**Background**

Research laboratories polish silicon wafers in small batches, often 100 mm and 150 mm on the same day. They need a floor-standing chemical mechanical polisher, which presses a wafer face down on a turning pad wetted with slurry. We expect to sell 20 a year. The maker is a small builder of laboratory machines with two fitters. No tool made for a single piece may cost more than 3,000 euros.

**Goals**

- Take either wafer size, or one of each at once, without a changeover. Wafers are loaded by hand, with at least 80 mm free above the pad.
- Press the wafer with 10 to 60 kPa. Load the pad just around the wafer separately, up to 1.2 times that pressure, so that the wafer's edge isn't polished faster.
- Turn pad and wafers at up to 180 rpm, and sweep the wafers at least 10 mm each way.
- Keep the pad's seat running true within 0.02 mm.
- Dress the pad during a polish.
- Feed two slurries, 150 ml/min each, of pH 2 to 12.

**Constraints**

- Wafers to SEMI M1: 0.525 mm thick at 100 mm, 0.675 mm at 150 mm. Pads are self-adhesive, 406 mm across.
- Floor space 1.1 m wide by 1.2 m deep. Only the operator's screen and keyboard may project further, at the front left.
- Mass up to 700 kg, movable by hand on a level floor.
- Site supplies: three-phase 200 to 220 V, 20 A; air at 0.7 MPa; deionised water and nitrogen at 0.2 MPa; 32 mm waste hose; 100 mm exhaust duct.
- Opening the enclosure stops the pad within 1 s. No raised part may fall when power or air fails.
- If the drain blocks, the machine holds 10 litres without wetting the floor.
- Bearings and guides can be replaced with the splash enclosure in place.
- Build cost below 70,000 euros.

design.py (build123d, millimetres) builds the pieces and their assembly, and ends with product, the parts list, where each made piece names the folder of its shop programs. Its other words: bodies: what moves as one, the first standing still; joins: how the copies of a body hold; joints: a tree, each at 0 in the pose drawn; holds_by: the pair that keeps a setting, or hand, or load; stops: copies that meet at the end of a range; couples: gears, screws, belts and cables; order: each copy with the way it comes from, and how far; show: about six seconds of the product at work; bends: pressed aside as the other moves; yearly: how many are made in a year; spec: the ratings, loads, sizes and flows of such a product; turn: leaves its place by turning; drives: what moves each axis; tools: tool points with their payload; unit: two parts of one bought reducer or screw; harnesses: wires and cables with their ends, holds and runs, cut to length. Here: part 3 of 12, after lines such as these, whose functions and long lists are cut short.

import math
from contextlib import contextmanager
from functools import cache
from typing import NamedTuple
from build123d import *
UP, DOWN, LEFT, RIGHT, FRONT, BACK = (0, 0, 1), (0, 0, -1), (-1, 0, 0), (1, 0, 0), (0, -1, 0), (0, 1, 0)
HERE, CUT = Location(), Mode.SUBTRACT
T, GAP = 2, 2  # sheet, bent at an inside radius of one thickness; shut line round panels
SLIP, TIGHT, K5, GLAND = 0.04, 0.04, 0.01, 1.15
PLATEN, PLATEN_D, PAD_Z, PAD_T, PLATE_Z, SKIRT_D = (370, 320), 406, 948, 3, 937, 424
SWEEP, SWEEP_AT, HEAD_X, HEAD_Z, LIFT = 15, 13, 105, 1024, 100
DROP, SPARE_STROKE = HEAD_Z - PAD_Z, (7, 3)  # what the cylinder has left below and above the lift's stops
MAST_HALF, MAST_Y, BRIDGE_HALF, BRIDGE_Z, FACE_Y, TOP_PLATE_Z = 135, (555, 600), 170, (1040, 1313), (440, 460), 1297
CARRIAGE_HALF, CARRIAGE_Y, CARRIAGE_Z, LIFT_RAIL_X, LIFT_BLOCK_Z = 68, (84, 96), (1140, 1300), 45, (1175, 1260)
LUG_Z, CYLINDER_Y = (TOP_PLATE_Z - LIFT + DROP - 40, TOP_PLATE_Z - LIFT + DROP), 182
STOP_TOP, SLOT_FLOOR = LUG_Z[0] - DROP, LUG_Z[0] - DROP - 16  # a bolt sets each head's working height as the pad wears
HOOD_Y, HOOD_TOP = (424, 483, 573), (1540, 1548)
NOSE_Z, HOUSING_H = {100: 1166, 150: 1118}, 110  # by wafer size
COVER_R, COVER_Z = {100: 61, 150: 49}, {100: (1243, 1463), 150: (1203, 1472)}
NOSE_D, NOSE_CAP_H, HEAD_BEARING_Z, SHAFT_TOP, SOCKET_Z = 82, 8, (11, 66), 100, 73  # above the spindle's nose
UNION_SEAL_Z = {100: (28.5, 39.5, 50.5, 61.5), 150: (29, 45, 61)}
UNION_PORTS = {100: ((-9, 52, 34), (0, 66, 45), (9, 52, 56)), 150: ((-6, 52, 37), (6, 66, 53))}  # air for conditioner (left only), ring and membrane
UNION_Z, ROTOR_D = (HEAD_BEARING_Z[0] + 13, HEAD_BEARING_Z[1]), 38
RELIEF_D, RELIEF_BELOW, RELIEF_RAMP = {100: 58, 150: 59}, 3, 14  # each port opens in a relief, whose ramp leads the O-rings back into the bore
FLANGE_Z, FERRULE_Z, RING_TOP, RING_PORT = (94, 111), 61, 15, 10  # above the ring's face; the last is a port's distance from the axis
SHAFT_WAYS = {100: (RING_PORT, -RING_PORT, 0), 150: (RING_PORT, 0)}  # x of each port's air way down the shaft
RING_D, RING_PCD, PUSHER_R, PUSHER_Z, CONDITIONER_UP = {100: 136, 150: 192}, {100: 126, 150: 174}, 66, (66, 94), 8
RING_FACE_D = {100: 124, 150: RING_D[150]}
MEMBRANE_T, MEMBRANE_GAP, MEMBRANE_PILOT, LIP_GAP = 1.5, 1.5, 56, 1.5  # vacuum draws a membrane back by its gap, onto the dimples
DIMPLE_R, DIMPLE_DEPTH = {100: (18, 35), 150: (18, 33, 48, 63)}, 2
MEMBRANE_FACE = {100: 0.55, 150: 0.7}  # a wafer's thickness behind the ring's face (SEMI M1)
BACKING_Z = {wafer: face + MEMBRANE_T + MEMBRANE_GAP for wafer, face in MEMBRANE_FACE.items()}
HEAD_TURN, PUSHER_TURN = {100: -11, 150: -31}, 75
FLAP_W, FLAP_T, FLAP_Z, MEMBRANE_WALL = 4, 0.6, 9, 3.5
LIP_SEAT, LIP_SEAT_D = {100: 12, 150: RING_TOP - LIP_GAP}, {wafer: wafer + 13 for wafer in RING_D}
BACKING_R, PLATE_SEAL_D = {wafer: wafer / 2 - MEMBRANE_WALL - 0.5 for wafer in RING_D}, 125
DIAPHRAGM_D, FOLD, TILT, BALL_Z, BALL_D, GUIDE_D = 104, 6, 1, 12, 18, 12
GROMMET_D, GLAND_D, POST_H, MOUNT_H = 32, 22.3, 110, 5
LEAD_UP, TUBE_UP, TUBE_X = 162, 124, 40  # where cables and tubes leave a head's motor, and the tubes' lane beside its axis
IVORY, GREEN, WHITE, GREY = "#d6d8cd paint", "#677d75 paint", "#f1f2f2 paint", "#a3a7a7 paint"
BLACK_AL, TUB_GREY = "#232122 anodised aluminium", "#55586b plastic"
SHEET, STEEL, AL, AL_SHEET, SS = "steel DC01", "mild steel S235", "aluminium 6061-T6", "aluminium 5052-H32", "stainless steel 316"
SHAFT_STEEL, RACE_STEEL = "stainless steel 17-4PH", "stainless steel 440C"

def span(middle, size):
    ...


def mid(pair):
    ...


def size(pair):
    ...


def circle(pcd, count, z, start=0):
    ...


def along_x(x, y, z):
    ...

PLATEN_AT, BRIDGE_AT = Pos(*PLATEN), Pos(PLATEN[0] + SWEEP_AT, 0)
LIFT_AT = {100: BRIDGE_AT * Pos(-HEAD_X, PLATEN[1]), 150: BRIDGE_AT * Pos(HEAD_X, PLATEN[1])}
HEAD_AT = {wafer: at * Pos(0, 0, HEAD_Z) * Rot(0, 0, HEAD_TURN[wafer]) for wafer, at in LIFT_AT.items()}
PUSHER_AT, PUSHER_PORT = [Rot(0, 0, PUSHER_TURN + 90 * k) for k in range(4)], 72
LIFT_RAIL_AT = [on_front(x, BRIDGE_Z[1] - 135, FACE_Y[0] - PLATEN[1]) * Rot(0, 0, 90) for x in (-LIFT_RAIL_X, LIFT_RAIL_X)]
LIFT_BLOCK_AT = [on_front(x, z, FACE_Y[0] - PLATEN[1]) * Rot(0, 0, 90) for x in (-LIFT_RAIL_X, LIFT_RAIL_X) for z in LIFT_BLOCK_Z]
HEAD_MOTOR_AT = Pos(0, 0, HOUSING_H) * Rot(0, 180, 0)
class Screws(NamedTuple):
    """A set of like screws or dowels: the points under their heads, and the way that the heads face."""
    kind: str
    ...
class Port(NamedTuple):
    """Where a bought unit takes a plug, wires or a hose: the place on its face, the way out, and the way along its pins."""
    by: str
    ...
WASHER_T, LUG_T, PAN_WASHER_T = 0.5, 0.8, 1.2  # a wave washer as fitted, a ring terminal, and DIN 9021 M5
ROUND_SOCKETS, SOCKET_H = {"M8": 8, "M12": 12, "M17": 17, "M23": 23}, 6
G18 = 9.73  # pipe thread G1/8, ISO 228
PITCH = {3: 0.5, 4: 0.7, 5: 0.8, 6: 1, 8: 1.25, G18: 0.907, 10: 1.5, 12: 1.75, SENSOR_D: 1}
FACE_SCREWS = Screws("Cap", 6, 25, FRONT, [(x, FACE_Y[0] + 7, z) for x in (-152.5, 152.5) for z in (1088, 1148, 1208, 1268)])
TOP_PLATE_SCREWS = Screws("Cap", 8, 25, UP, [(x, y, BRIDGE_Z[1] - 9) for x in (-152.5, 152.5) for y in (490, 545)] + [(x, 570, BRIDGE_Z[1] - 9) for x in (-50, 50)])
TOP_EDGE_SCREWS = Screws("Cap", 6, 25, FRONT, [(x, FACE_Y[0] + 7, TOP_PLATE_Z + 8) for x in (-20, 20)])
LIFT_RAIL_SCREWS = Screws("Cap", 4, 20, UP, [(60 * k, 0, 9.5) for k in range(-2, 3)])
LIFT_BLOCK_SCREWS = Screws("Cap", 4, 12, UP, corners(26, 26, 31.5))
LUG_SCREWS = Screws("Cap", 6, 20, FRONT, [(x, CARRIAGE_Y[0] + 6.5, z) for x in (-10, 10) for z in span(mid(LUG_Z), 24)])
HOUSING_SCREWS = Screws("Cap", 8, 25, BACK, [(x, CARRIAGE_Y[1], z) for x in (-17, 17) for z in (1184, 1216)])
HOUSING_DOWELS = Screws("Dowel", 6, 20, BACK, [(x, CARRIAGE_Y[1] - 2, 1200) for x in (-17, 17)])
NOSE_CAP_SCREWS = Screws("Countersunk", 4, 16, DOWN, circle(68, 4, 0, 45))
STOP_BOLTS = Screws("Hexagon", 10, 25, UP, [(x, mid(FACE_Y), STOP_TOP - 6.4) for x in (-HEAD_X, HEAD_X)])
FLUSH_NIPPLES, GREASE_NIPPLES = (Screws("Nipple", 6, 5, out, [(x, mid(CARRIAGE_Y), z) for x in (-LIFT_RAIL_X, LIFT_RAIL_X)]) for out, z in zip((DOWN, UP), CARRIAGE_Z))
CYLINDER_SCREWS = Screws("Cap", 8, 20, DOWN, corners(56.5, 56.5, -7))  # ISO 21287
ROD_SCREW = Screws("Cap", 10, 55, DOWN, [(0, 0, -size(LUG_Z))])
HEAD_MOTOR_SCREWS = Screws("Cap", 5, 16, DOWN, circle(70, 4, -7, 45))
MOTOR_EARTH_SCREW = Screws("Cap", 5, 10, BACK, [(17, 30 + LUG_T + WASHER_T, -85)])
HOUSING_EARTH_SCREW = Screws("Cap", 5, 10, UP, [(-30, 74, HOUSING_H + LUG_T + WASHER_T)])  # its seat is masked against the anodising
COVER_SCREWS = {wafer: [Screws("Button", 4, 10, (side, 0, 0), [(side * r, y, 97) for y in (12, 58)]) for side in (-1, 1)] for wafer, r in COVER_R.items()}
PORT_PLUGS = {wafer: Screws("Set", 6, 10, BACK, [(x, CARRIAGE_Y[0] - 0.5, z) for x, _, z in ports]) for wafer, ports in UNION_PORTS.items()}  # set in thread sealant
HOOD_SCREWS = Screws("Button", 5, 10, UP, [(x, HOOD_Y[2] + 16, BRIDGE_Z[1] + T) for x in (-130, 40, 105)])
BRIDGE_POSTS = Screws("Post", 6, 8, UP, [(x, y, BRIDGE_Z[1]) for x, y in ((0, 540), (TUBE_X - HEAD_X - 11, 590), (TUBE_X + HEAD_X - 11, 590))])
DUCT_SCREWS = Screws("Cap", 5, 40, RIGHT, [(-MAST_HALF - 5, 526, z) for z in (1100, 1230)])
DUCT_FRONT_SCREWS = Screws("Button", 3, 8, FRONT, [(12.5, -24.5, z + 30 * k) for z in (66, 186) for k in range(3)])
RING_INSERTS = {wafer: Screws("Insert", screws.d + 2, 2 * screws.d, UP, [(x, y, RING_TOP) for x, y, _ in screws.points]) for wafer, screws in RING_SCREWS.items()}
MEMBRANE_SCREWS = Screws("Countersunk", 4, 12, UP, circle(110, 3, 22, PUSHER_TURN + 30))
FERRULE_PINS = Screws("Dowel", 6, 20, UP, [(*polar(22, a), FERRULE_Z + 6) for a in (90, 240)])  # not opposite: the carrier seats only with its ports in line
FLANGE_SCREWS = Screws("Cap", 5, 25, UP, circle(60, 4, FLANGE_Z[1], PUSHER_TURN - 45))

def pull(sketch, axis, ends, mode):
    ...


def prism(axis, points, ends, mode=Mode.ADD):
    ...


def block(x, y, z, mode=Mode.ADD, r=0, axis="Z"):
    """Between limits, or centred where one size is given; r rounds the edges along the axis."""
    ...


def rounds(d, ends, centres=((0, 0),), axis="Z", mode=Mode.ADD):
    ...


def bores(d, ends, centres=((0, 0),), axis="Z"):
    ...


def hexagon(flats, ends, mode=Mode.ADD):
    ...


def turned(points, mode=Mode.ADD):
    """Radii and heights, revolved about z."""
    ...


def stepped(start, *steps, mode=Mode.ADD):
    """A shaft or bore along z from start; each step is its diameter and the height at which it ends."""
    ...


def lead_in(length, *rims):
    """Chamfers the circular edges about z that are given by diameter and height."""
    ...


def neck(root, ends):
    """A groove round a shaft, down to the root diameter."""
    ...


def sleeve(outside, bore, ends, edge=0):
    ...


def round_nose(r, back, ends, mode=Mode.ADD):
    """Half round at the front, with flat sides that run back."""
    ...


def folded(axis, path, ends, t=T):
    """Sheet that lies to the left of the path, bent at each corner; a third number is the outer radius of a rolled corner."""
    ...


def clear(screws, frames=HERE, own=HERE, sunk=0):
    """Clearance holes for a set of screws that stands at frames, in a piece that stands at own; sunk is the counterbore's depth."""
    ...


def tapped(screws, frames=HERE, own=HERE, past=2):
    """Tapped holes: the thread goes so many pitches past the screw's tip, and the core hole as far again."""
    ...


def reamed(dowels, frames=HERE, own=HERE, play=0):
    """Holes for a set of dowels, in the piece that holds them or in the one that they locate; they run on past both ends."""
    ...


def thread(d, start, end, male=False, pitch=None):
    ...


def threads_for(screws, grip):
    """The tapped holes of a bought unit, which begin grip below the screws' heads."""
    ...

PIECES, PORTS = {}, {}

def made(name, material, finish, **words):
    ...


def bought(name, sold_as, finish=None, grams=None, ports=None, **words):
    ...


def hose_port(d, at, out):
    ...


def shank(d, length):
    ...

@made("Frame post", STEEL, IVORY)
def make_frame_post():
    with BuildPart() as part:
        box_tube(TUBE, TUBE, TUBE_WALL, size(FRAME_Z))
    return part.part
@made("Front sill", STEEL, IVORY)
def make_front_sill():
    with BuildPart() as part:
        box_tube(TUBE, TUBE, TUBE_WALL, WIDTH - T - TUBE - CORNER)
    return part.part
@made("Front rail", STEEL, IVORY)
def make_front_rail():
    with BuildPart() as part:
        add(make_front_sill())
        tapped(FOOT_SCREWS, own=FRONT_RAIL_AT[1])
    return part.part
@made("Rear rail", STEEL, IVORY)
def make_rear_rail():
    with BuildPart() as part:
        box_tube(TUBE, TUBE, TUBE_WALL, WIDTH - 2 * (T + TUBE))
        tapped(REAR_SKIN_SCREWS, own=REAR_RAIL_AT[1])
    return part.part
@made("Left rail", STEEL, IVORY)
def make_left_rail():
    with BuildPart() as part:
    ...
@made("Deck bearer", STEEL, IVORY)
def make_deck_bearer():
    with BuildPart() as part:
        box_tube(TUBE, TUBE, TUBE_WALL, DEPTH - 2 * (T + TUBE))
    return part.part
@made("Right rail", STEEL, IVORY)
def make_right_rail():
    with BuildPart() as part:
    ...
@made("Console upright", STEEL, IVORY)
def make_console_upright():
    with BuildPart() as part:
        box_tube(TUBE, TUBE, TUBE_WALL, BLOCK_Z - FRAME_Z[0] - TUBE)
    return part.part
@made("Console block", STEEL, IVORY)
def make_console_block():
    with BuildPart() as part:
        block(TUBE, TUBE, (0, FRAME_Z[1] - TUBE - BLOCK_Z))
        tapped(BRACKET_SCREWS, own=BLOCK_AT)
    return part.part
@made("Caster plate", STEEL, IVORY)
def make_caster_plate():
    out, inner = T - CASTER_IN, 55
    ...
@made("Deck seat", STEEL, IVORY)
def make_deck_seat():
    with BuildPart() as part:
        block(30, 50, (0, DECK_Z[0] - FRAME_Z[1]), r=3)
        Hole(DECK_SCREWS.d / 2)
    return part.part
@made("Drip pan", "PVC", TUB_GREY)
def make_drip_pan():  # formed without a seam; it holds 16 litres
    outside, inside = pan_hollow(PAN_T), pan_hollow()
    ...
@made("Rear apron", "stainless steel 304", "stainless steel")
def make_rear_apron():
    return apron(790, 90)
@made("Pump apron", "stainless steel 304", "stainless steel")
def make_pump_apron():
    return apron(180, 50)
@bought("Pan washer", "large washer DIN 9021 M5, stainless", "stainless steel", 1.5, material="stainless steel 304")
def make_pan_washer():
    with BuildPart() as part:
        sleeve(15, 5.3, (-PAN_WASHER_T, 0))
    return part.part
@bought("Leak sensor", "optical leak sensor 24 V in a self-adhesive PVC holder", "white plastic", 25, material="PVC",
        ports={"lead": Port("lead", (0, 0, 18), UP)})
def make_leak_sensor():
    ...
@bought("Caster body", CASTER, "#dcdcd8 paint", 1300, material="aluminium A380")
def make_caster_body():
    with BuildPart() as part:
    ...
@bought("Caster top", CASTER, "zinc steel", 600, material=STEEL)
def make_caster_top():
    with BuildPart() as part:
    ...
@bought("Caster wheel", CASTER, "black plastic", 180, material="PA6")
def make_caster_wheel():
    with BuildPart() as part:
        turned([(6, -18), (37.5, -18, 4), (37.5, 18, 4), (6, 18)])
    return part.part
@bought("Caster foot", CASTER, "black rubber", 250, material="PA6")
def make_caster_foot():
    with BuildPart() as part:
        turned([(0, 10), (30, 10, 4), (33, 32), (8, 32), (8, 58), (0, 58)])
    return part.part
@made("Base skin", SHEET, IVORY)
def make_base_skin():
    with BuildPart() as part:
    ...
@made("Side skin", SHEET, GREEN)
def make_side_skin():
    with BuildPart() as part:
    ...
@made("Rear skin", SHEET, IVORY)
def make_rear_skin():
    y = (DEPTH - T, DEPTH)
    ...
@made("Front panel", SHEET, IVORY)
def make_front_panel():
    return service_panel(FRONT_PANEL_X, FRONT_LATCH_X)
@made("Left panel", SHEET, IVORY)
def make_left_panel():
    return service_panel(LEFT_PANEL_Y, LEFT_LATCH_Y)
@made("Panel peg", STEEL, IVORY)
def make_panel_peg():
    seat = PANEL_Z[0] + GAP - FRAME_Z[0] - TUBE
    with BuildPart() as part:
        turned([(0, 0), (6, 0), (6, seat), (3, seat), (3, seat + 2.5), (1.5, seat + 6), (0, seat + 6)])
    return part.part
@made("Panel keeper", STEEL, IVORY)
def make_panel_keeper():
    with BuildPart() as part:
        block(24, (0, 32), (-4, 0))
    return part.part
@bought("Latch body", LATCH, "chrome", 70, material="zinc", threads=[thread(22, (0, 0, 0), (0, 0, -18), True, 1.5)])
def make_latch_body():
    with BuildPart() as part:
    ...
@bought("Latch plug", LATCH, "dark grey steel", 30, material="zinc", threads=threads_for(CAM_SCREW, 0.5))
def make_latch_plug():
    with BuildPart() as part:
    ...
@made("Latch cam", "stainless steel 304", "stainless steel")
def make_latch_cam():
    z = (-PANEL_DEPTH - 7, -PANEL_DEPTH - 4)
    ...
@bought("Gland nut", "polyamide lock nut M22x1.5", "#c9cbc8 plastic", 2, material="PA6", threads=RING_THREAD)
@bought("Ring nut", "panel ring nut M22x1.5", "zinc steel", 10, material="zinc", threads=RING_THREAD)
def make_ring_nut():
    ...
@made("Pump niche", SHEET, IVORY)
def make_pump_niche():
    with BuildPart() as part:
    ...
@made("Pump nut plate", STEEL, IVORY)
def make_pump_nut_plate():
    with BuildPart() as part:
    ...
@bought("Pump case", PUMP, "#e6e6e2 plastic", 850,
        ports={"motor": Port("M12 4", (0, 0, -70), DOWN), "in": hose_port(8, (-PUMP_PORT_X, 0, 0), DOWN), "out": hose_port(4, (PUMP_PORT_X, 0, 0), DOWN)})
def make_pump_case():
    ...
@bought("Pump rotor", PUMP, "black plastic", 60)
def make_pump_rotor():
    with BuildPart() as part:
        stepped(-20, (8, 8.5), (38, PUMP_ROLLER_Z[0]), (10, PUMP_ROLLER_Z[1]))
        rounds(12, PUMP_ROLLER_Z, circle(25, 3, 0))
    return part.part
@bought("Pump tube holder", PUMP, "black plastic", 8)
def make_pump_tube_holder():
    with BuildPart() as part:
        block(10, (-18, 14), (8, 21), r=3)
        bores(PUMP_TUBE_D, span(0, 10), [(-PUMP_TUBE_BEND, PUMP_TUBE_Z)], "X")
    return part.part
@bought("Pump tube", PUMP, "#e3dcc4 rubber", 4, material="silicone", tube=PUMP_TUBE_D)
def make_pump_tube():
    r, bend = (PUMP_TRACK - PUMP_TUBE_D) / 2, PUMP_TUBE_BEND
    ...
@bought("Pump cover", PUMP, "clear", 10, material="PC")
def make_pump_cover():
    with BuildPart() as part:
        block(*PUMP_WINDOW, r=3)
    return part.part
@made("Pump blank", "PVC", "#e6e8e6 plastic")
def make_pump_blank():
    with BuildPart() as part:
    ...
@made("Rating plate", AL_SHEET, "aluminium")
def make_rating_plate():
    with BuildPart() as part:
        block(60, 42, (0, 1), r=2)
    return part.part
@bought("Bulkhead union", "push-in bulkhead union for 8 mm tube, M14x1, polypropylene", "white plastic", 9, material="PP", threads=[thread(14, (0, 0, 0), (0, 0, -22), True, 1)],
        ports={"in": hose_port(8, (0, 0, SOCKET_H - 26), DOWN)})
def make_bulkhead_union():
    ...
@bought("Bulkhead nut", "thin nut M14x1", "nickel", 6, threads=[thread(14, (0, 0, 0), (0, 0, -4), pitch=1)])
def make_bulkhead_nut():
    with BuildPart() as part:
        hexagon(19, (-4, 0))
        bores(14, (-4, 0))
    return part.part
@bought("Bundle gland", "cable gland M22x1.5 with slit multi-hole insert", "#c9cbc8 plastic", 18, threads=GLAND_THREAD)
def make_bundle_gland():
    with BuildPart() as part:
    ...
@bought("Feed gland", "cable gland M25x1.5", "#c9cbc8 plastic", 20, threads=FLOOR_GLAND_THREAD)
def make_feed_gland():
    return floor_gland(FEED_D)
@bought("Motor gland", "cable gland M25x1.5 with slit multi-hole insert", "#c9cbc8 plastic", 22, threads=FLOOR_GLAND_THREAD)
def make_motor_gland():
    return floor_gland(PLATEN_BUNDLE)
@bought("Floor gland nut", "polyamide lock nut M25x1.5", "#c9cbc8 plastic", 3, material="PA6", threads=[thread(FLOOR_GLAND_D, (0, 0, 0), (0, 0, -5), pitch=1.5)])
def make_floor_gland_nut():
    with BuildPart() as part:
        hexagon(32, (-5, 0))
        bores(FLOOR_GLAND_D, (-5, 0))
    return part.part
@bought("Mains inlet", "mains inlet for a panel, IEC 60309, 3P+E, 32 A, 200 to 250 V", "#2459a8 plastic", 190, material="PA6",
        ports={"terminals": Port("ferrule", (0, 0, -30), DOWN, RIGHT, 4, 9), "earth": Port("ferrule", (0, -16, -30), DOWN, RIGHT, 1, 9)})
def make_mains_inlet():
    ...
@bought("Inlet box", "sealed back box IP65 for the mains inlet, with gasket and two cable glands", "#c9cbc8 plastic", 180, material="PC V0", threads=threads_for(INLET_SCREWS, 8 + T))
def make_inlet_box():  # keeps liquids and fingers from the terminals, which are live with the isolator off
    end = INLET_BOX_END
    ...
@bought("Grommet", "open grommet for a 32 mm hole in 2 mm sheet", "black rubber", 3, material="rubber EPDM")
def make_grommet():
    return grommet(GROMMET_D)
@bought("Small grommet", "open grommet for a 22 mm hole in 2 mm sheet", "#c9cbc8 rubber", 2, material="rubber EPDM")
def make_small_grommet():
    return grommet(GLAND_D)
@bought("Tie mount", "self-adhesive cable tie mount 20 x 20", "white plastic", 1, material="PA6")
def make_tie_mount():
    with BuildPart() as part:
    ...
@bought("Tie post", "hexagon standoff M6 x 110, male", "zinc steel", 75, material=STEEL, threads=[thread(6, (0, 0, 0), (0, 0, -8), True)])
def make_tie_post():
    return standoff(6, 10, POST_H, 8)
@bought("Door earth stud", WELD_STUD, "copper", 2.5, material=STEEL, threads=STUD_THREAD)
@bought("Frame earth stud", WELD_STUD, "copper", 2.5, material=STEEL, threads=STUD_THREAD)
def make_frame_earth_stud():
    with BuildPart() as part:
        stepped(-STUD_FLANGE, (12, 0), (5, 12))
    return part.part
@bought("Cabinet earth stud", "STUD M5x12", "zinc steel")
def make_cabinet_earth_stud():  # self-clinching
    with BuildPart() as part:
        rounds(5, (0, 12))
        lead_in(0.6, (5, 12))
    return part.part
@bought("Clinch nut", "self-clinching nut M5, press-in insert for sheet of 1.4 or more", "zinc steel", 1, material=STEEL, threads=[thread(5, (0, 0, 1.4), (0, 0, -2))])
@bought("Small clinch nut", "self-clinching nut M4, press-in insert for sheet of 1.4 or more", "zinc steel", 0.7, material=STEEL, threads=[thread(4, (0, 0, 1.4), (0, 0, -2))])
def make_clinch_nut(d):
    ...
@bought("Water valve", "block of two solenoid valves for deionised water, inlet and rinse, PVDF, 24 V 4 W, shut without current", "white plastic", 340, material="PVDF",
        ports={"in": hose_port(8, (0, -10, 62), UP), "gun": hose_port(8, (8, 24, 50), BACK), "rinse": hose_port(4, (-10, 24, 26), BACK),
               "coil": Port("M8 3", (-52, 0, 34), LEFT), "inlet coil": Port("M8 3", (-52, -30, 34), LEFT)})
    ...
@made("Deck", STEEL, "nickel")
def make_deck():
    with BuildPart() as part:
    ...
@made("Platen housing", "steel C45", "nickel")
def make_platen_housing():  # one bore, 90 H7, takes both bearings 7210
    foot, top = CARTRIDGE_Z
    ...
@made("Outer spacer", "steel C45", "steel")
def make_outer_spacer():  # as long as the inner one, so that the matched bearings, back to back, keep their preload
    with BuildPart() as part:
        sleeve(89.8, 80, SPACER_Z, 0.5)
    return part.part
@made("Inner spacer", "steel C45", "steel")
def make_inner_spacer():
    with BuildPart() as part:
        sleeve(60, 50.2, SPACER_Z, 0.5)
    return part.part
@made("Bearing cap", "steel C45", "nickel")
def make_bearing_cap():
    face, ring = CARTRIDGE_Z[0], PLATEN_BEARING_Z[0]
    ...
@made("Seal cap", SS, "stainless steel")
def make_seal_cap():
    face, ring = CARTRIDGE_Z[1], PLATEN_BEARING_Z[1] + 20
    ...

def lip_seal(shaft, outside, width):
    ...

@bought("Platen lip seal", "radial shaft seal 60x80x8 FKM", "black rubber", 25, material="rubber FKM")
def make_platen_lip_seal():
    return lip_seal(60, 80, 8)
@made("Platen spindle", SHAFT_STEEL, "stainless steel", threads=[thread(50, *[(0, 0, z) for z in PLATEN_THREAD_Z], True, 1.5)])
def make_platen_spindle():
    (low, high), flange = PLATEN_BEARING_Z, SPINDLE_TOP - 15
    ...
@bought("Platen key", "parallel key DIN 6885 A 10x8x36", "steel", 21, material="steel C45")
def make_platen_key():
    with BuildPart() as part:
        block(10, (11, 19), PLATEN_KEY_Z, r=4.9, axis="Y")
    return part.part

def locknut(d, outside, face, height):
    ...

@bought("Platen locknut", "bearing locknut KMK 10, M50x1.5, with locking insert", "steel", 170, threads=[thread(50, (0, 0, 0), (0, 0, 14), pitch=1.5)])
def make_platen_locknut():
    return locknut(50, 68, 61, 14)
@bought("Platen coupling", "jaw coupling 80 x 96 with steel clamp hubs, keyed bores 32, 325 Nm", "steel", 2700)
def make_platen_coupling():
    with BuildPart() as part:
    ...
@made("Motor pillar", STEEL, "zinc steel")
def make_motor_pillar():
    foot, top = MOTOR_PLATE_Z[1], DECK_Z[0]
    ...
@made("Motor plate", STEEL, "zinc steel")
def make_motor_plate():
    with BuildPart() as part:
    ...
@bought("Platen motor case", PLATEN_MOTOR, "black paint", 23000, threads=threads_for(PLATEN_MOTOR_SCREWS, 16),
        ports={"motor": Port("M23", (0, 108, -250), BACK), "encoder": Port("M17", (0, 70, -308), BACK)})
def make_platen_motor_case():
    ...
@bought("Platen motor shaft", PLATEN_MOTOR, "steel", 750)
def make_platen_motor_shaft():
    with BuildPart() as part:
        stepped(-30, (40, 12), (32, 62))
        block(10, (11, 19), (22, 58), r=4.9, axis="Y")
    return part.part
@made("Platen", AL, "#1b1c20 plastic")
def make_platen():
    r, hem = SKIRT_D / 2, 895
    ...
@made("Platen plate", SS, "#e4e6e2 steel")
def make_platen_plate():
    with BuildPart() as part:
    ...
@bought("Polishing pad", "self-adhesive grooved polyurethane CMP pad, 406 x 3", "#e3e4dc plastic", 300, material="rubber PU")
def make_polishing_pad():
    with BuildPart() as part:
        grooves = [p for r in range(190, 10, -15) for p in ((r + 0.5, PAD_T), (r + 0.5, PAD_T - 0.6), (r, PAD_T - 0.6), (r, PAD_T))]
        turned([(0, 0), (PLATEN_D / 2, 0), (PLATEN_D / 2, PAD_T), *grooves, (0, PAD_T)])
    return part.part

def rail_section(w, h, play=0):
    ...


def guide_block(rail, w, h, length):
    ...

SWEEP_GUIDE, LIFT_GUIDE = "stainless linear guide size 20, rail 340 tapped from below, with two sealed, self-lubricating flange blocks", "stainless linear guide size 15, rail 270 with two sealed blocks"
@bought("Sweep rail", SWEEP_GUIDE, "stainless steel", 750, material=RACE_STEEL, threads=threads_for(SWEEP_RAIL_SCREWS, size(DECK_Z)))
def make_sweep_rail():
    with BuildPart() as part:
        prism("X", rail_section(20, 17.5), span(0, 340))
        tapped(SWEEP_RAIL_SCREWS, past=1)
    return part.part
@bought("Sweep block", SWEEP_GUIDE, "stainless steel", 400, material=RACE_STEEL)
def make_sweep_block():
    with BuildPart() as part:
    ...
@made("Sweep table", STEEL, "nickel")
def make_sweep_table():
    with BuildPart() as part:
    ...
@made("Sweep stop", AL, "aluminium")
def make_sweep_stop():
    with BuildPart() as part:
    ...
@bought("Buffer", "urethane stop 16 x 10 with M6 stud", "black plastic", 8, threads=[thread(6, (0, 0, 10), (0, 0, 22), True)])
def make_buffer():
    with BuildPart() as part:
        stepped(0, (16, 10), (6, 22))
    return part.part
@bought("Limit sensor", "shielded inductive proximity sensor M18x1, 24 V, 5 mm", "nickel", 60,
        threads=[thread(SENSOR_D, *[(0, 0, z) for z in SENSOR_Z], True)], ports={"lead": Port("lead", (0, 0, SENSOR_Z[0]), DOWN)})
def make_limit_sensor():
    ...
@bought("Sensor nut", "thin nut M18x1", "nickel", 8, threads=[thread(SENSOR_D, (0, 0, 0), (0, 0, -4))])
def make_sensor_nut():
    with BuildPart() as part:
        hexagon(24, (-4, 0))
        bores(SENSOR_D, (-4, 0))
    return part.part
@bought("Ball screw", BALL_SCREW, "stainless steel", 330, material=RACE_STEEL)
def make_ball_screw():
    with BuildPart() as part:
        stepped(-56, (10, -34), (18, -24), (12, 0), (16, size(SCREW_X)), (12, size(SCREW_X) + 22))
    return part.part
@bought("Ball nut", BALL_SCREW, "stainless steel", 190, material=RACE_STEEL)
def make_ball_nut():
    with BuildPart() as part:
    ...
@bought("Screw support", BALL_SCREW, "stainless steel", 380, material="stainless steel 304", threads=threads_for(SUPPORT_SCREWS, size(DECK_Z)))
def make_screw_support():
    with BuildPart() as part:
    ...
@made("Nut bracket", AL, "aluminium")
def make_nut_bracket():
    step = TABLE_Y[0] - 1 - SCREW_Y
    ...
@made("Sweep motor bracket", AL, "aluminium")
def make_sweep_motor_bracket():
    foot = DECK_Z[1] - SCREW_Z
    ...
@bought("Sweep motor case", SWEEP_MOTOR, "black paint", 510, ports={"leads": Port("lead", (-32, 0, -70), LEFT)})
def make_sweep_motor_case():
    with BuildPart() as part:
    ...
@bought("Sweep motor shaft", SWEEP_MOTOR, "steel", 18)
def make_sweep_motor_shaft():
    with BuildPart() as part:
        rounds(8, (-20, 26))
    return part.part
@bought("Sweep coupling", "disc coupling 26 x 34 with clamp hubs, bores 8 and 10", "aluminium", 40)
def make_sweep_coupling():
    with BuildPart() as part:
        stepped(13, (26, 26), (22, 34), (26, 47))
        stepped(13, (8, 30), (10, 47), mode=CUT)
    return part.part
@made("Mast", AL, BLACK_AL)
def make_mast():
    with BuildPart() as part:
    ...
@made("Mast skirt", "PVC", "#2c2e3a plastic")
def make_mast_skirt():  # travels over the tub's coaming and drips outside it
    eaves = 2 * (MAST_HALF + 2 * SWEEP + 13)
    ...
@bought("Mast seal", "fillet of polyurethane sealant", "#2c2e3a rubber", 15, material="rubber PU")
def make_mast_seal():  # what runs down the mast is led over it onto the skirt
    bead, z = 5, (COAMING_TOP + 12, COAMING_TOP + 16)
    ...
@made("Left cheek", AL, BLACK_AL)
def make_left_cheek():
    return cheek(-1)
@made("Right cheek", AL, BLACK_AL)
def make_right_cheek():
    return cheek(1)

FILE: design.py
@made("Bridge face", AL, BLACK_AL)
def make_bridge_face():
    with BuildPart() as part:
        block(2 * BRIDGE_HALF, FACE_Y, BRIDGE_Z)
        for x in (-HEAD_X, HEAD_X):  # slots for the lift lugs
            block(span(x, 52), FACE_Y, (SLOT_FLOOR, BRIDGE_Z[1] + 10), CUT, 9, "Y")
        tapped(STOP_BOLTS)
        clear(FACE_SCREWS, sunk=7)
        clear(TOP_EDGE_SCREWS, sunk=7)
        tapped(LIFT_RAIL_SCREWS, [lift * rail for lift in LIFT_AT.values() for rail in LIFT_RAIL_AT], BRIDGE_AT)
    return part.part


CYLINDER_AT = [at * Pos(0, CYLINDER_Y, BRIDGE_Z[1]) for at in LIFT_AT.values()]


@made("Bridge top", AL, BLACK_AL)
def make_bridge_top():
    z = (TOP_PLATE_Z, BRIDGE_Z[1])
    with BuildPart() as part:
        block(2 * BRIDGE_HALF, (FACE_Y[1], MAST_Y[1]), z)
        bores(24, z, [(x, PLATEN[1] + CYLINDER_Y) for x in (-HEAD_X, HEAD_X)])
        clear(TOP_PLATE_SCREWS, sunk=9)
        clear(CYLINDER_SCREWS, CYLINDER_AT, BRIDGE_AT, sunk=9)
        tapped(TOP_EDGE_SCREWS)
        tapped(HOOD_SCREWS)
        tapped(BRIDGE_POSTS)
    return part.part


STROKE = LIFT + sum(SPARE_STROKE)
LIFT_CYLINDER = f"compact air cylinder 63 x {STROKE} with spring rod lock and two reed switches"
CYLINDER_PORTS = Screws("Fitting", G18, 6, BACK, [(0, 45, z) for z in (20, 62, 180)])  # rod lock, up, down


@bought("Lift cylinder case", LIFT_CYLINDER, "aluminium", 2300, threads=threads_for(CYLINDER_SCREWS, 7) + threads_for(CYLINDER_PORTS, 0),
        ports={"left switches": Port("lead", (-38.5, -25, 150), LEFT), "right switches": Port("lead", (38.5, -25, 150), RIGHT)})
def make_lift_cylinder_case():
    with BuildPart() as part:
        block(77, 77, (0, STROKE + 95), r=7)
        rounds(18, (0, 45), [(x, z) for x, _, z in CYLINDER_PORTS.points], "Y")
        tapped(CYLINDER_PORTS, past=1)
        bores(20.1, (0, STROKE + 80))
        tapped(CYLINDER_SCREWS, past=1)
    return part.part


@bought("Lift cylinder rod", LIFT_CYLINDER, "chrome", 550, threads=threads_for(ROD_SCREW, size(LUG_Z)))
def make_lift_cylinder_rod():
    with BuildPart() as part:
        rounds(20, (0, STROKE + 90))
        tapped(ROD_SCREW, past=1)
    return part.part


@made("Carriage", AL, "aluminium")
def make_carriage():
    with BuildPart() as part:
        block(2 * CARRIAGE_HALF, CARRIAGE_Y, CARRIAGE_Z)
        clear(LIFT_BLOCK_SCREWS, LIFT_BLOCK_AT, sunk=5)
        clear(LUG_SCREWS, sunk=7)
        clear(HOUSING_SCREWS)
        bores(HOUSING_DOWELS.d + SLIP, CARRIAGE_Y, [(x, z) for x, _, z in HOUSING_DOWELS.points], "Y")
        for nipples, ends in ((FLUSH_NIPPLES, (CARRIAGE_Z[0], LIFT_BLOCK_Z[0] + 3)), (GREASE_NIPPLES, (LIFT_BLOCK_Z[1] - 3, CARRIAGE_Z[1]))):
            tapped(nipples)
            bores(nipples.d - PITCH[nipples.d], ends, nipples.points)  # a grease way to each guide block
        bores(3, (mid(CARRIAGE_Y), CARRIAGE_Y[1]), [(x, z) for x, *_ in GREASE_NIPPLES.points for z in LIFT_BLOCK_Z], "Y")
    return part.part


PIECES["Black carriage"] = {**PIECES["Carriage"], "finish": BLACK_AL}


@bought("Grease nipple", "stainless grease nipple DIN 71412 A M6 with dust cap", "#1f6fc0 plastic", 4, material="stainless steel 304",
        threads=[thread(6, (0, 0, 0), (0, 0, -GREASE_NIPPLES.length), True)])
def make_grease_nipple():
    with BuildPart() as part:
        turned([*shank(6, GREASE_NIPPLES.length), (3, 4), (5.5, 4), (5.5, 14, 3), (0, 14)])
        hexagon(7, (0, 3))
        bores(2.5, (-GREASE_NIPPLES.length, 8))
    return part.part


@bought("Flush nipple", "stainless flush grease nipple DIN 3405 A M6", "stainless steel", 2, material="stainless steel 304",
        threads=[thread(6, (0, 0, 0), (0, 0, -FLUSH_NIPPLES.length), True)])
def make_flush_nipple():
    with BuildPart() as part:
        turned([*shank(6, FLUSH_NIPPLES.length), (3, 0), (0, 0)])
        hexagon(7, (0, 3))
        turned([(0, 1.5), (1, 1.5), (2.5, 3), (0, 3)], CUT)
        bores(2.5, (-FLUSH_NIPPLES.length, 0))
    return part.part


@made("Lift lug", "stainless steel 304", "stainless steel")
def make_lift_lug():
    with BuildPart() as part:
        block(36, (CARRIAGE_Y[1], CYLINDER_Y + 18), LUG_Z)
        bores(11, LUG_Z, [(0, CYLINDER_Y)])
        tapped(LUG_SCREWS)
    return part.part


@bought("Lift rail", LIFT_GUIDE, "blackened steel", 390, material=RACE_STEEL)
def make_lift_rail():
    with BuildPart() as part:
        prism("X", rail_section(15, 15), span(0, 270))
        clear(LIFT_RAIL_SCREWS, sunk=15)
    return part.part


@bought("Lift block", LIFT_GUIDE, "stainless steel", 170, material=RACE_STEEL, threads=threads_for(LIFT_BLOCK_SCREWS, 7.5))
def make_lift_block():
    with BuildPart() as part:
        guide_block((15, 15), 34, 24, 57)
        bores(3, (15, 24))  # greased through the carriage
        tapped(LIFT_BLOCK_SCREWS, past=1)
    return part.part


@made("Front hood", AL_SHEET, WHITE)
def make_front_hood():
    (front, back, _), top, foot, half = HOOD_Y, HOOD_TOP[0], BRIDGE_Z[1], BRIDGE_HALF
    with BuildPart() as part:
        folded("Z", [(-half, back), (-half, front), (half, front), (half, back)], (foot, top - 2 * T))
        folded("X", [(back, top), (front, top), (front, foot)], span(0, 2 * half - 4 * T))
        block(2 * half, (front + 2 * T, back), (top - T, top))
        for side in (-1, 1):
            block(span(side * (half - T / 2), T), (front + 2 * T, back), (foot, top - T - 0.5))
            block(span(side * HEAD_X + 10, 90), (front, front + T), (foot - 10, 1460), CUT, 8, "Y")  # way for cables and hoses
    return part.part


@made("Rear hood", AL_SHEET, WHITE)
def make_rear_hood():
    (_, front, back), top, foot, half = HOOD_Y, HOOD_TOP[1], BRIDGE_Z[1], BRIDGE_HALF
    with BuildPart() as part:
        folded("Z", [(half, front), (half, back), (-half, back), (-half, front)], (foot + 2 * T, top - 2 * T))
        folded("X", [(back + 25, foot + T), (back, foot + T), (back, top), (front, top), (front, top - 14)], span(0, 2 * half - 4 * T))
        for side in (-1, 1):
            block(span(side * (half - T / 2), T), (front, back - 2 * T), (foot, top))
        for x in ((-88, 26), (122, 158)):  # ways for cables and hoses
            block(x, (back - T, back + 25), (foot - 10, foot + POST_H + 12), CUT, 8, "Y")
        clear(HOOD_SCREWS)
    return part.part


DUCT_AT, DUCT_SIZE = Pos(-BRIDGE_HALF - 17.5, 526, 1048), (35, 45, 260)


@made("Cable duct", "aluminium 6063-T6", "#5d5c64 anodised aluminium")
def make_cable_duct():
    with BuildPart() as part:
        w, h, length = DUCT_SIZE
        block(w, h, (0, length), r=2)
        block((3 - w / 2, w / 2 - 10), h - 6, (0, length), CUT, 2)
        tapped(DUCT_SCREWS, own=DUCT_AT)
        tapped(DUCT_FRONT_SCREWS)
    return part.part


@made("Duct front", AL_SHEET, "#8a8a94 anodised aluminium")
def make_duct_front():
    with BuildPart() as part:
        w, h, length = DUCT_SIZE
        block(w, (-h / 2 - T, -h / 2), (0, length), r=2, axis="Y")
        clear(DUCT_FRONT_SCREWS)
    return part.part


@made("Duct cap", "PVC", "white plastic")
def make_duct_cap():
    with BuildPart() as part:
        w, h, _ = DUCT_SIZE
        block(w, h, (0, 5), r=2)
        block((3.1 - w / 2, w / 2 - 10.1), h - 6.2, (-10, 0), r=3)
    return part.part


# Spindles

def spindle_bores(wafer):
    """One bore, 55 H7, for both bearings 7006 and the union between them; the gearbox's pilot; the air ways"""
    stepped(NOSE_CAP_H, (55, HEAD_BEARING_Z[1] + 13), (50, HOUSING_H), mode=CUT)
    lead_in(1, (55, NOSE_CAP_H))
    for x, y, z in UNION_PORTS[wafer]:
        r, foot = RELIEF_D[wafer] / 2, z - RELIEF_BELOW
        turned([(r - 3, foot), (r, foot), (r - 3, foot + 3 / math.tan(math.radians(RELIEF_RAMP)))], CUT)
        bores(5, (0, CARRIAGE_Y[0]), [(x, z)], "Y")
        bores(8.8, (z - 3, HOUSING_H), [(x, y)])
        bores(G18, (HOUSING_H - 9, HOUSING_H), [(x, y)])
    for screws in (PORT_PLUGS[wafer], NOSE_CAP_SCREWS, HOUSING_EARTH_SCREW, *COVER_SCREWS[wafer]):
        tapped(screws)
    tapped(HOUSING_SCREWS, own=Pos(0, 0, NOSE_Z[wafer]))
    reamed(HOUSING_DOWELS, own=Pos(0, 0, NOSE_Z[wafer]))
    tapped(HEAD_MOTOR_SCREWS, HEAD_MOTOR_AT)


@made("Left spindle housing", AL, "aluminium")
def make_left_spindle_housing():
    throat, step, web = 39, 56, 54
    with BuildPart() as part:
        with BuildSketch(Plane.XY.offset(NOSE_CAP_H)) as nose:
            Circle(NOSE_D / 2)
            Rectangle(web, CARRIAGE_Y[0], align=(Align.CENTER, Align.MIN))
            fillet(nose.vertices().filter_by_position(Axis.Y, 1, NOSE_D / 2), 11)
        extrude(amount=throat - NOSE_CAP_H)
        round_nose(COVER_R[100] - T - 1, CARRIAGE_Y[0], (throat, step))
        round_nose(COVER_R[100] - T, CARRIAGE_Y[0], (step, HOUSING_H))
        spindle_bores(100)
    return part.part


@made("Right spindle housing", AL, "#352d28 anodised aluminium")
def make_right_spindle_housing():
    half, flat, back, shown = COVER_R[150] - T, 20, CARRIAGE_Y[0], COVER_Z[150][0] - NOSE_Z[150]
    with BuildPart() as part:
        prism("Z", [(-half, back), (-half, -flat), (-flat, -half), (flat, -half), (half, -flat), (half, back)], (NOSE_CAP_H, shown))
        round_nose(half, back, (shown, HOUSING_H))
        spindle_bores(150)
    return part.part


@made("Nose cap", AL, "aluminium")
def make_nose_cap():  # holds the lip seal, and clamps both outer rings and the union
    with BuildPart() as part:
        stepped(0, (NOSE_D, NOSE_CAP_H), (55 - SLIP, HEAD_BEARING_Z[0]))
        stepped(0, (47, 7), (40, 9), (49, HEAD_BEARING_Z[0]), mode=CUT)
        lead_in(1.5, (NOSE_D, 0))
        lead_in(0.5, (47, 0), (55, HEAD_BEARING_Z[0]))
        clear(NOSE_CAP_SCREWS)
    return part.part


PIECES["Black nose cap"] = {**PIECES["Nose cap"], "finish": PIECES["Right spindle housing"]["finish"]}

def union_sleeve(wafer, channel):
    """An air channel for each port, between seals on the rotor and in the housing"""
    (foot, top), bore = UNION_Z, ROTOR_D + 0.3
    with BuildPart() as part:
        rounds(55 - SLIP, UNION_Z)
        stepped(foot, (48, foot + 1), (bore, top - 1), (48, top), mode=CUT)
        lead_in(0.5, (55, foot), (55, top), (bore, foot + 1), (bore, top - 1))
        for z in UNION_SEAL_Z[wafer]:
            bores(ROTOR_D + 7.5, span(z, 3.2))  # ISO 7425-2
            neck(52, span(z, 2.7))
        for *_, z in UNION_PORTS[wafer]:
            bores(ROTOR_D + 4, span(z, 4))
            neck(51, span(z, channel))
            bores(3, (0, 28), [(0, z)], "Y")
    return part.part


@made("Union sleeve", "bronze CuSn12", "bronze")
def make_union_sleeve():
    return union_sleeve(150, 5)


@made("Left union sleeve", "bronze CuSn12", "bronze")
def make_left_union_sleeve():
    return union_sleeve(100, 4)


def union_rotor(wafer, channel):
    """The seals' hard track; as long as the sleeve, it spaces the inner rings, so that the locknut is tightened solid"""
    (foot, top), r, bore = UNION_Z, ROTOR_D / 2, (30 + SLIP) / 2
    with BuildPart() as part:
        turned([(bore, foot), (r - 0.7, foot), (r, foot + 2.5), (r, top - 2.5), (r - 0.7, top), (bore, top)])
        lead_in(0.6, (2 * bore, foot), (2 * bore, top))
        for *_, z in UNION_PORTS[wafer]:
            low, high = span(z, channel)
            turned([(0, low), (bore, low), (bore + 1, low + 2), (bore + 1, high - 2), (bore, high), (0, high)], CUT)
            bores(3, (0, r), [(0, z)], "Y")
    return part.part


@made("Union rotor", RACE_STEEL, "stainless steel")
def make_union_rotor():
    return union_rotor(150, 8)


@made("Left union rotor", RACE_STEEL, "stainless steel")
def make_left_union_rotor():
    return union_rotor(100, 7.5)


@bought("Union seal", "rotary seal ring 38x41x3 of carbon-filled PTFE, runs dry, pressed on by an O-ring", "black plastic", 1, material="PTFE", flexible=True)
def make_union_seal():  # folded to a kidney shape, it springs into its groove
    with BuildPart() as part:
        sleeve(ROTOR_D + 3, ROTOR_D, span(0, 3))
    return part.part


SHAFT_THREAD_Z, SHAFT_PORT_Z, KEYWAY_Z, AIR_WAY_STEP = (81, 91), -14, 76, 59
SHAFT_KEYWAY = [(-2.5, 0), (2.5, 0), (2.5, 9.4, 0.6), (-2.5, 9.4, 0.6)]  # DIN 6885
SHAFT_THREAD = [thread(30, *[(0, 0, z) for z in SHAFT_THREAD_Z], True, 1.5)]


def head_shaft(wafer, nose, start):
    """Seal land, bearing seats, grooves for the O-rings under the rotor, and thread; the keyed socket for the gearbox; the air ways"""
    low = HEAD_BEARING_Z[0]
    stepped(start, (36, low), (30 + K5, low + 14), (30, SHAFT_THREAD_Z[1]), (27, SHAFT_TOP))
    neck(29.2, (low, low + 2))
    for z in UNION_SEAL_Z[wafer]:
        neck(30 - 2 * GLAND, span(z, 2))
    neck(27.6, (SHAFT_THREAD_Z[0] - 3, SHAFT_THREAD_Z[0]))
    stepped(SOCKET_Z, (14, SHAFT_TOP), mode=CUT)
    lead_in(1, (30, SHAFT_THREAD_Z[1]), (27, SHAFT_TOP))
    lead_in(0.5, (36, low), (14, SHAFT_TOP))
    prism("Z", SHAFT_KEYWAY, (KEYWAY_Z, SHAFT_TOP), CUT)
    for x, (*_, z) in zip(SHAFT_WAYS[wafer], UNION_PORTS[wafer]):
        bores(5, (nose, nose + AIR_WAY_STEP), [(x, 0)])
        bores(4, (nose, z + 2), [(x, 0)])
        bores(3, (x, 15) if x > 0 else (-15, x), [(0, z)], "X")


@made("Left head shaft", SHAFT_STEEL, "stainless steel", threads=SHAFT_THREAD)
def make_left_head_shaft():
    face, back = (HEAD_Z + z - NOSE_Z[100] for z in FLANGE_Z)
    with BuildPart() as part:
        stepped(face - 3, (40 - SLIP, back - 8), (76, back))
        lead_in(0.5, (40, face - 3), (76, back - 8), (76, back))
        head_shaft(100, face - 3, back)
        block((17, 19), 20, span(SHAFT_PORT_Z, 14), CUT)
        bores(4.2, (RING_PORT - 4.5, 18), [(0, SHAFT_PORT_Z)], "X")  # air for the conditioner's cylinders
        bores(5, (RING_PORT - 3, 18), [(0, SHAFT_PORT_Z)], "X")
        clear(FLANGE_SCREWS, Pos(0, 0, HEAD_Z - NOSE_Z[100]))
    return part.part


@made("Head flange", AL, "aluminium")
def make_head_flange():
    face, back = FLANGE_Z
    with BuildPart() as part:
        rounds(120, FLANGE_Z)
        stepped(face, (40, back - 8), (76.5, back), mode=CUT)
        lead_in(1, (120, face), (120, back))
        clear(FLANGE_SCREWS)
    return part.part


FERRULE_RIM = 2.85 + 1.5 / 2  # the standard's rim and half its gasket, as the two faces meet metal to metal


def ferrule(z, way):
    """Rim for an ISO 2852 clamp, 77.5 across with a 20 degree back, from its face at z."""
    return [(38.75, z), (38.75, z + way * FERRULE_RIM), (30, z + way * (FERRULE_RIM + 8.75 * math.tan(math.radians(20))))]


@made("Right head shaft", SHAFT_STEEL, "stainless steel", threads=SHAFT_THREAD)
def make_right_head_shaft():
    nose = HEAD_Z + FERRULE_Z - NOSE_Z[150]
    with BuildPart() as part:
        turned([(0, nose), *ferrule(nose, 1), (30, nose + 13), (21, nose + 13, 2), (21, -2), (0, -2)])
        lead_in(0.5, (60, nose + 13), (42, -2))
        head_shaft(150, nose, -2)
        reamed(FERRULE_PINS, Pos(0, 0, nose - FERRULE_Z), play=0.2)
    return part.part


@bought("Head lip seal", "radial shaft seal 36x47x7 FKM", "black rubber", 12, material="rubber FKM")
def make_head_lip_seal():
    return lip_seal(36, 47, 7)


@bought("Head locknut", "bearing locknut KMK 6, M30x1.5, with locking insert", "steel", 50, threads=[thread(30, (0, 0, 0), (0, 0, 9), pitch=1.5)])
def make_head_locknut():
    return locknut(30, 44, 37, 9)


HEAD_MOTOR = "servo motor 200 V 400 W 3000 rpm with planetary gearbox 10:1, frame 60"


@bought("Head motor case", HEAD_MOTOR, "black paint", 2500, threads=threads_for(MOTOR_EARTH_SCREW, LUG_T + WASHER_T),
        ports={"leads": Port("lead", (0, 44, -LEAD_UP), BACK)})
def make_head_motor_case():
    with BuildPart() as part:
        block(62, 62, (-7, 0), r=5)
        stepped(-55, (58, -7), (49.95, 5))
        block(60, 60, (-178, -55), r=7)
        block(24, (30, 44), (-170, -125))
        bores(17.1, (-20, 5))
        clear(HEAD_MOTOR_SCREWS)
        tapped(MOTOR_EARTH_SCREW, past=1)
    return part.part


@bought("Head motor shaft", HEAD_MOTOR, "steel", 83)
def make_head_motor_shaft():
    with BuildPart() as part:
        stepped(-20, (17, 7), (13.98, 35))
        block(4.98, (4, 8.9), (12, 32), r=2.4, axis="Y")
    return part.part


def spindle_cover(wafer):
    with BuildPart() as part:
        round_nose(COVER_R[wafer], CARRIAGE_Y[0] - 1, COVER_Z[wafer])
        round_nose(COVER_R[wafer] - T, CARRIAGE_Y[0], COVER_Z[wafer], CUT)
        for screws in COVER_SCREWS[wafer]:
            clear(screws, Pos(0, 0, NOSE_Z[wafer]))
    return part.part


def cover_top(wafer):
    with BuildPart() as part:
        round_nose(COVER_R[wafer] - T, CARRIAGE_Y[0] - 1, (-T, 0))
    return part.part


@made("Left spindle cover", AL_SHEET, WHITE)
def make_left_spindle_cover():
    return spindle_cover(100)


@made("Right spindle cover", AL_SHEET, WHITE)
def make_right_spindle_cover():
    return spindle_cover(150)


@made("Left cover top", AL_SHEET, WHITE)
def make_left_cover_top():
    return cover_top(100)


@made("Right cover top", AL_SHEET, WHITE)
def make_right_cover_top():
    return cover_top(150)


FITTING_THREAD = [thread(5, (0, 0, 0), (0, 0, -4), True)]


@bought("Straight fitting", "push-in fitting M5 for 4 mm tube", "#b9cbdc plastic", 4, threads=FITTING_THREAD,
        ports={"tube": hose_port(4, (0, 0, 18 - SOCKET_H), UP)})
def make_straight_fitting():
    with BuildPart() as part:
        stepped(-4, (5, 0), (9.5, 15), (7, 16), (10, 18))
        hexagon(10, (0, 5))
        stepped(-4, (2.5, 6), (4, 18), mode=CUT)
    return part.part


@bought("Port fitting", "push-in fitting G1/8 with seal, for 4 mm tube", "nickel", 9, threads=[thread(G18, (0, 0, 0), (0, 0, -6), True)],
        ports=PORTS["Straight fitting"])
def make_port_fitting():
    with BuildPart() as part:
        stepped(-6, (G18, 0), (9.5, 15), (7, 16), (10, 18))
        hexagon(13, (0, 5))
        stepped(-6, (3, 6), (4, 18), mode=CUT)
    return part.part


ELBOW_UP, ELBOW_OUT = 11, 17


@bought("Elbow fitting", "push-in elbow M5 for 4 mm tube", "#b9cbdc plastic", 5, threads=FITTING_THREAD,
        ports={"tube": hose_port(4, (ELBOW_OUT - SOCKET_H, 0, ELBOW_UP), RIGHT)})
def make_elbow_fitting():
    with BuildPart() as part:
        stepped(-4, (5, 0), (8, ELBOW_UP))
        hexagon(9, (0, 4))
        rounds(10, (-5, ELBOW_OUT), [(0, ELBOW_UP)], "X")
        bores(4, (-2, ELBOW_OUT), [(0, ELBOW_UP)], "X")
        bores(2.5, (-4, ELBOW_UP))
    return part.part


@bought("Throttle elbow", "push-in elbow G1/8 with exhaust throttle, for 4 mm tube", "#b9cbdc plastic", 14, threads=PIECES["Port fitting"]["threads"],
        ports=PORTS["Elbow fitting"])
def make_throttle_elbow():
    with BuildPart() as part:
        stepped(-6, (G18, 0), (12, 17), (4, 19), (8, 22))
        hexagon(13, (0, 4))
        rounds(10, (0, ELBOW_OUT), [(0, ELBOW_UP)], "X")
        bores(4, (-2, ELBOW_OUT), [(0, ELBOW_UP)], "X")
        bores(3, (-6, ELBOW_UP))
    return part.part


@bought("Vent elbow", "push-in elbow G1/8 with quick-exhaust valve and silencer, for 4 mm tube", "#b9cbdc plastic", 14, threads=PIECES["Port fitting"]["threads"],
        ports=PORTS["Elbow fitting"])
def make_vent_elbow():  # the rod lock grips as soon as its air falls
    with BuildPart() as part:
        stepped(-6, (G18, 0), (12, 17), (10, 22))
        hexagon(13, (0, 4))
        rounds(10, (0, ELBOW_OUT), [(0, ELBOW_UP)], "X")
        bores(4, (-2, ELBOW_OUT), [(0, ELBOW_UP)], "X")
        bores(3, (-6, ELBOW_UP))
    return part.part


TEE_UP, TEE_HALF = 19, 17
TEE_AT = [HEAD_AT[100] * turn * Pos(PUSHER_PORT, 0, PUSHER_Z[1]) for turn in PUSHER_AT]
FEED_AT = HEAD_AT[100] * along_x(17, 0, NOSE_Z[100] + SHAFT_PORT_Z - HEAD_Z)


@bought("Tee fitting", "push-in branch tee M5 for 4 mm tube", "#b9cbdc plastic", 7, threads=FITTING_THREAD,
        ports={"in": hose_port(4, (0, SOCKET_H - TEE_HALF, TEE_UP), FRONT), "out": hose_port(4, (0, TEE_HALF - SOCKET_H, TEE_UP), BACK)})
def make_tee_fitting():
    with BuildPart() as part:
        stepped(-4, (5, 0), (9, TEE_UP))
        hexagon(10, (0, 5))
        rounds(11, span(0, 2 * TEE_HALF), [(0, TEE_UP)], "Y")
        bores(4, span(0, 2 * TEE_HALF), [(0, TEE_UP)], "Y")
        bores(2.5, (-4, TEE_UP))
    return part.part


@bought("Blanking plug", "plug for 4 mm push-in fittings", "white plastic", 0.3)
def make_blanking_plug():
    with BuildPart() as part:
        stepped(-12, (4.04, 0), (6, 5))
    return part.part


# Carriers; z = 0 is the face of the retaining ring

def retaining_ring(wafer):
    """Wafer pocket 1 over the wafer, and twelve slanted slurry channels. Behind them: room for the membrane's flap, the seat of its lip, and blind holes for the inserts."""
    bore, face, outside, room, lip, seat = (wafer + 1) / 2, RING_FACE_D[wafer] / 2, RING_D[wafer] / 2, (wafer + FLAP_W) / 2 + 0.2, LIP_SEAT_D[wafer] / 2, LIP_SEAT[wafer]
    flare = [(face, 2.5), (outside, 5)] if face < outside else []
    with BuildPart() as part:
        turned([(bore, 0), (face - 1, 0), (face, 1), *flare, (outside, RING_TOP), (lip, RING_TOP), (lip, seat), (room, seat, 0.5), (room, FLAP_Z - 2.5), (bore, FLAP_Z - 4)])
        with PolarLocations((bore + face) / 2, 12, 15):
            Box(2 * (face - bore), 3, 4, rotation=(0, 0, 35), mode=CUT)
        tapped(RING_INSERTS[wafer], past=1.5)
    return part.part


@bought("Small ring insert", "stainless threaded insert M3 in M5, 6 long", "stainless steel", 0.6, material=SS,
        threads=[thread(5, (0, 0, 0), (0, 0, -6), True), thread(3, (0, 0, 0), (0, 0, -6))])
def make_small_ring_insert():
    with BuildPart() as part:
        sleeve(5, 3, (-6, 0))
    return part.part


@bought("Ring insert", "stainless threaded insert M4 in M6, 8 long", "stainless steel", 1, material=SS,
        threads=[thread(6, (0, 0, 0), (0, 0, -8), True), thread(4, (0, 0, 0), (0, 0, -8))])
def make_ring_insert():
    with BuildPart() as part:
        sleeve(6, 4, (-8, 0))
    return part.part


def dimples(wafer):
    """Vacuum draws the membrane into them, and they hold the wafer as suction cups"""
    face, rings = BACKING_Z[wafer], DIMPLE_R[wafer]
    with BuildSketch(Plane.XY.offset(face)) as channels:
        with PolarLocations(rings[-1] / 2, 6, PUSHER_TURN):
            Rectangle(rings[-1], 3)
    pull(channels.sketch, "Z", (face, face + 1), CUT)
    bores(10, (face, face + DIMPLE_DEPTH), [at for ring in rings for at in circle(2 * ring, 6, 0, PUSHER_TURN)])


@made("Retaining ring 100", "PEEK", "#e4ded2 plastic")
def make_retaining_ring_100():  # screwed from the back, through holes in the body's brim
    return retaining_ring(100)


@made("Retaining ring 150", "PEEK", "#e4ded2 plastic")
def make_retaining_ring_150():
    return retaining_ring(150)


def membrane(wafer):
    """Floor, upright wall, flap, and the lip that is clamped between ring and base"""
    r, face, seat, lip = wafer / 2, MEMBRANE_FACE[wafer], LIP_SEAT[wafer], LIP_SEAT_D[wafer] / 2 - 0.8
    (root, leg), inside, low = span(r, FLAP_W), r - MEMBRANE_WALL, FLAP_Z - FLAP_T
    with BuildPart() as part:
        turned([(0, face), (r, face, 0.5), (r, 4), (root, FLAP_Z - 2), (root, low, 0.5), (leg, low, 1 + FLAP_T), (leg, seat, 0.5), (lip, seat), (lip, seat + 2),
                (leg - FLAP_T, seat + 2, 1), (leg - FLAP_T, FLAP_Z, 1), (inside, FLAP_Z, 0.5), (inside, face + MEMBRANE_T, 0.5), (0, face + MEMBRANE_T)])
    return part.part


@made("Membrane 100", "silicone", "#d8d8d8 rubber")
def make_membrane_100():
    return membrane(100)


@made("Membrane 150", "silicone", "#d8d8d8 rubber")
def make_membrane_150():
    return membrane(150)


@made("Membrane plate 150", SS, "stainless steel")
def make_membrane_plate_150():  # two O-rings part its screws from the membrane's air
    r, face = BACKING_R[150], BACKING_Z[150]
    with BuildPart() as part:
        turned([(0, face), (r, face, 1.5), (r, RING_TOP, 0.5), (0, RING_TOP)])
        rounds(MEMBRANE_PILOT - SLIP, (RING_TOP, RING_TOP + 2.5))
        lead_in(0.5, (MEMBRANE_PILOT, RING_TOP + 2.5))
        inner, outer = span(PLATE_SEAL_D / 2 + 1, 3)
        turned([(inner, RING_TOP), (inner, RING_TOP - 1.5), (outer, RING_TOP - 1.5), (outer, RING_TOP)], CUT)
        Hole(2)
        dimples(150)
        tapped(MEMBRANE_SCREWS)
    return part.part


BALL_SEAT_D, BALL_SEAT_Z = 22, span(BALL_Z, 7)
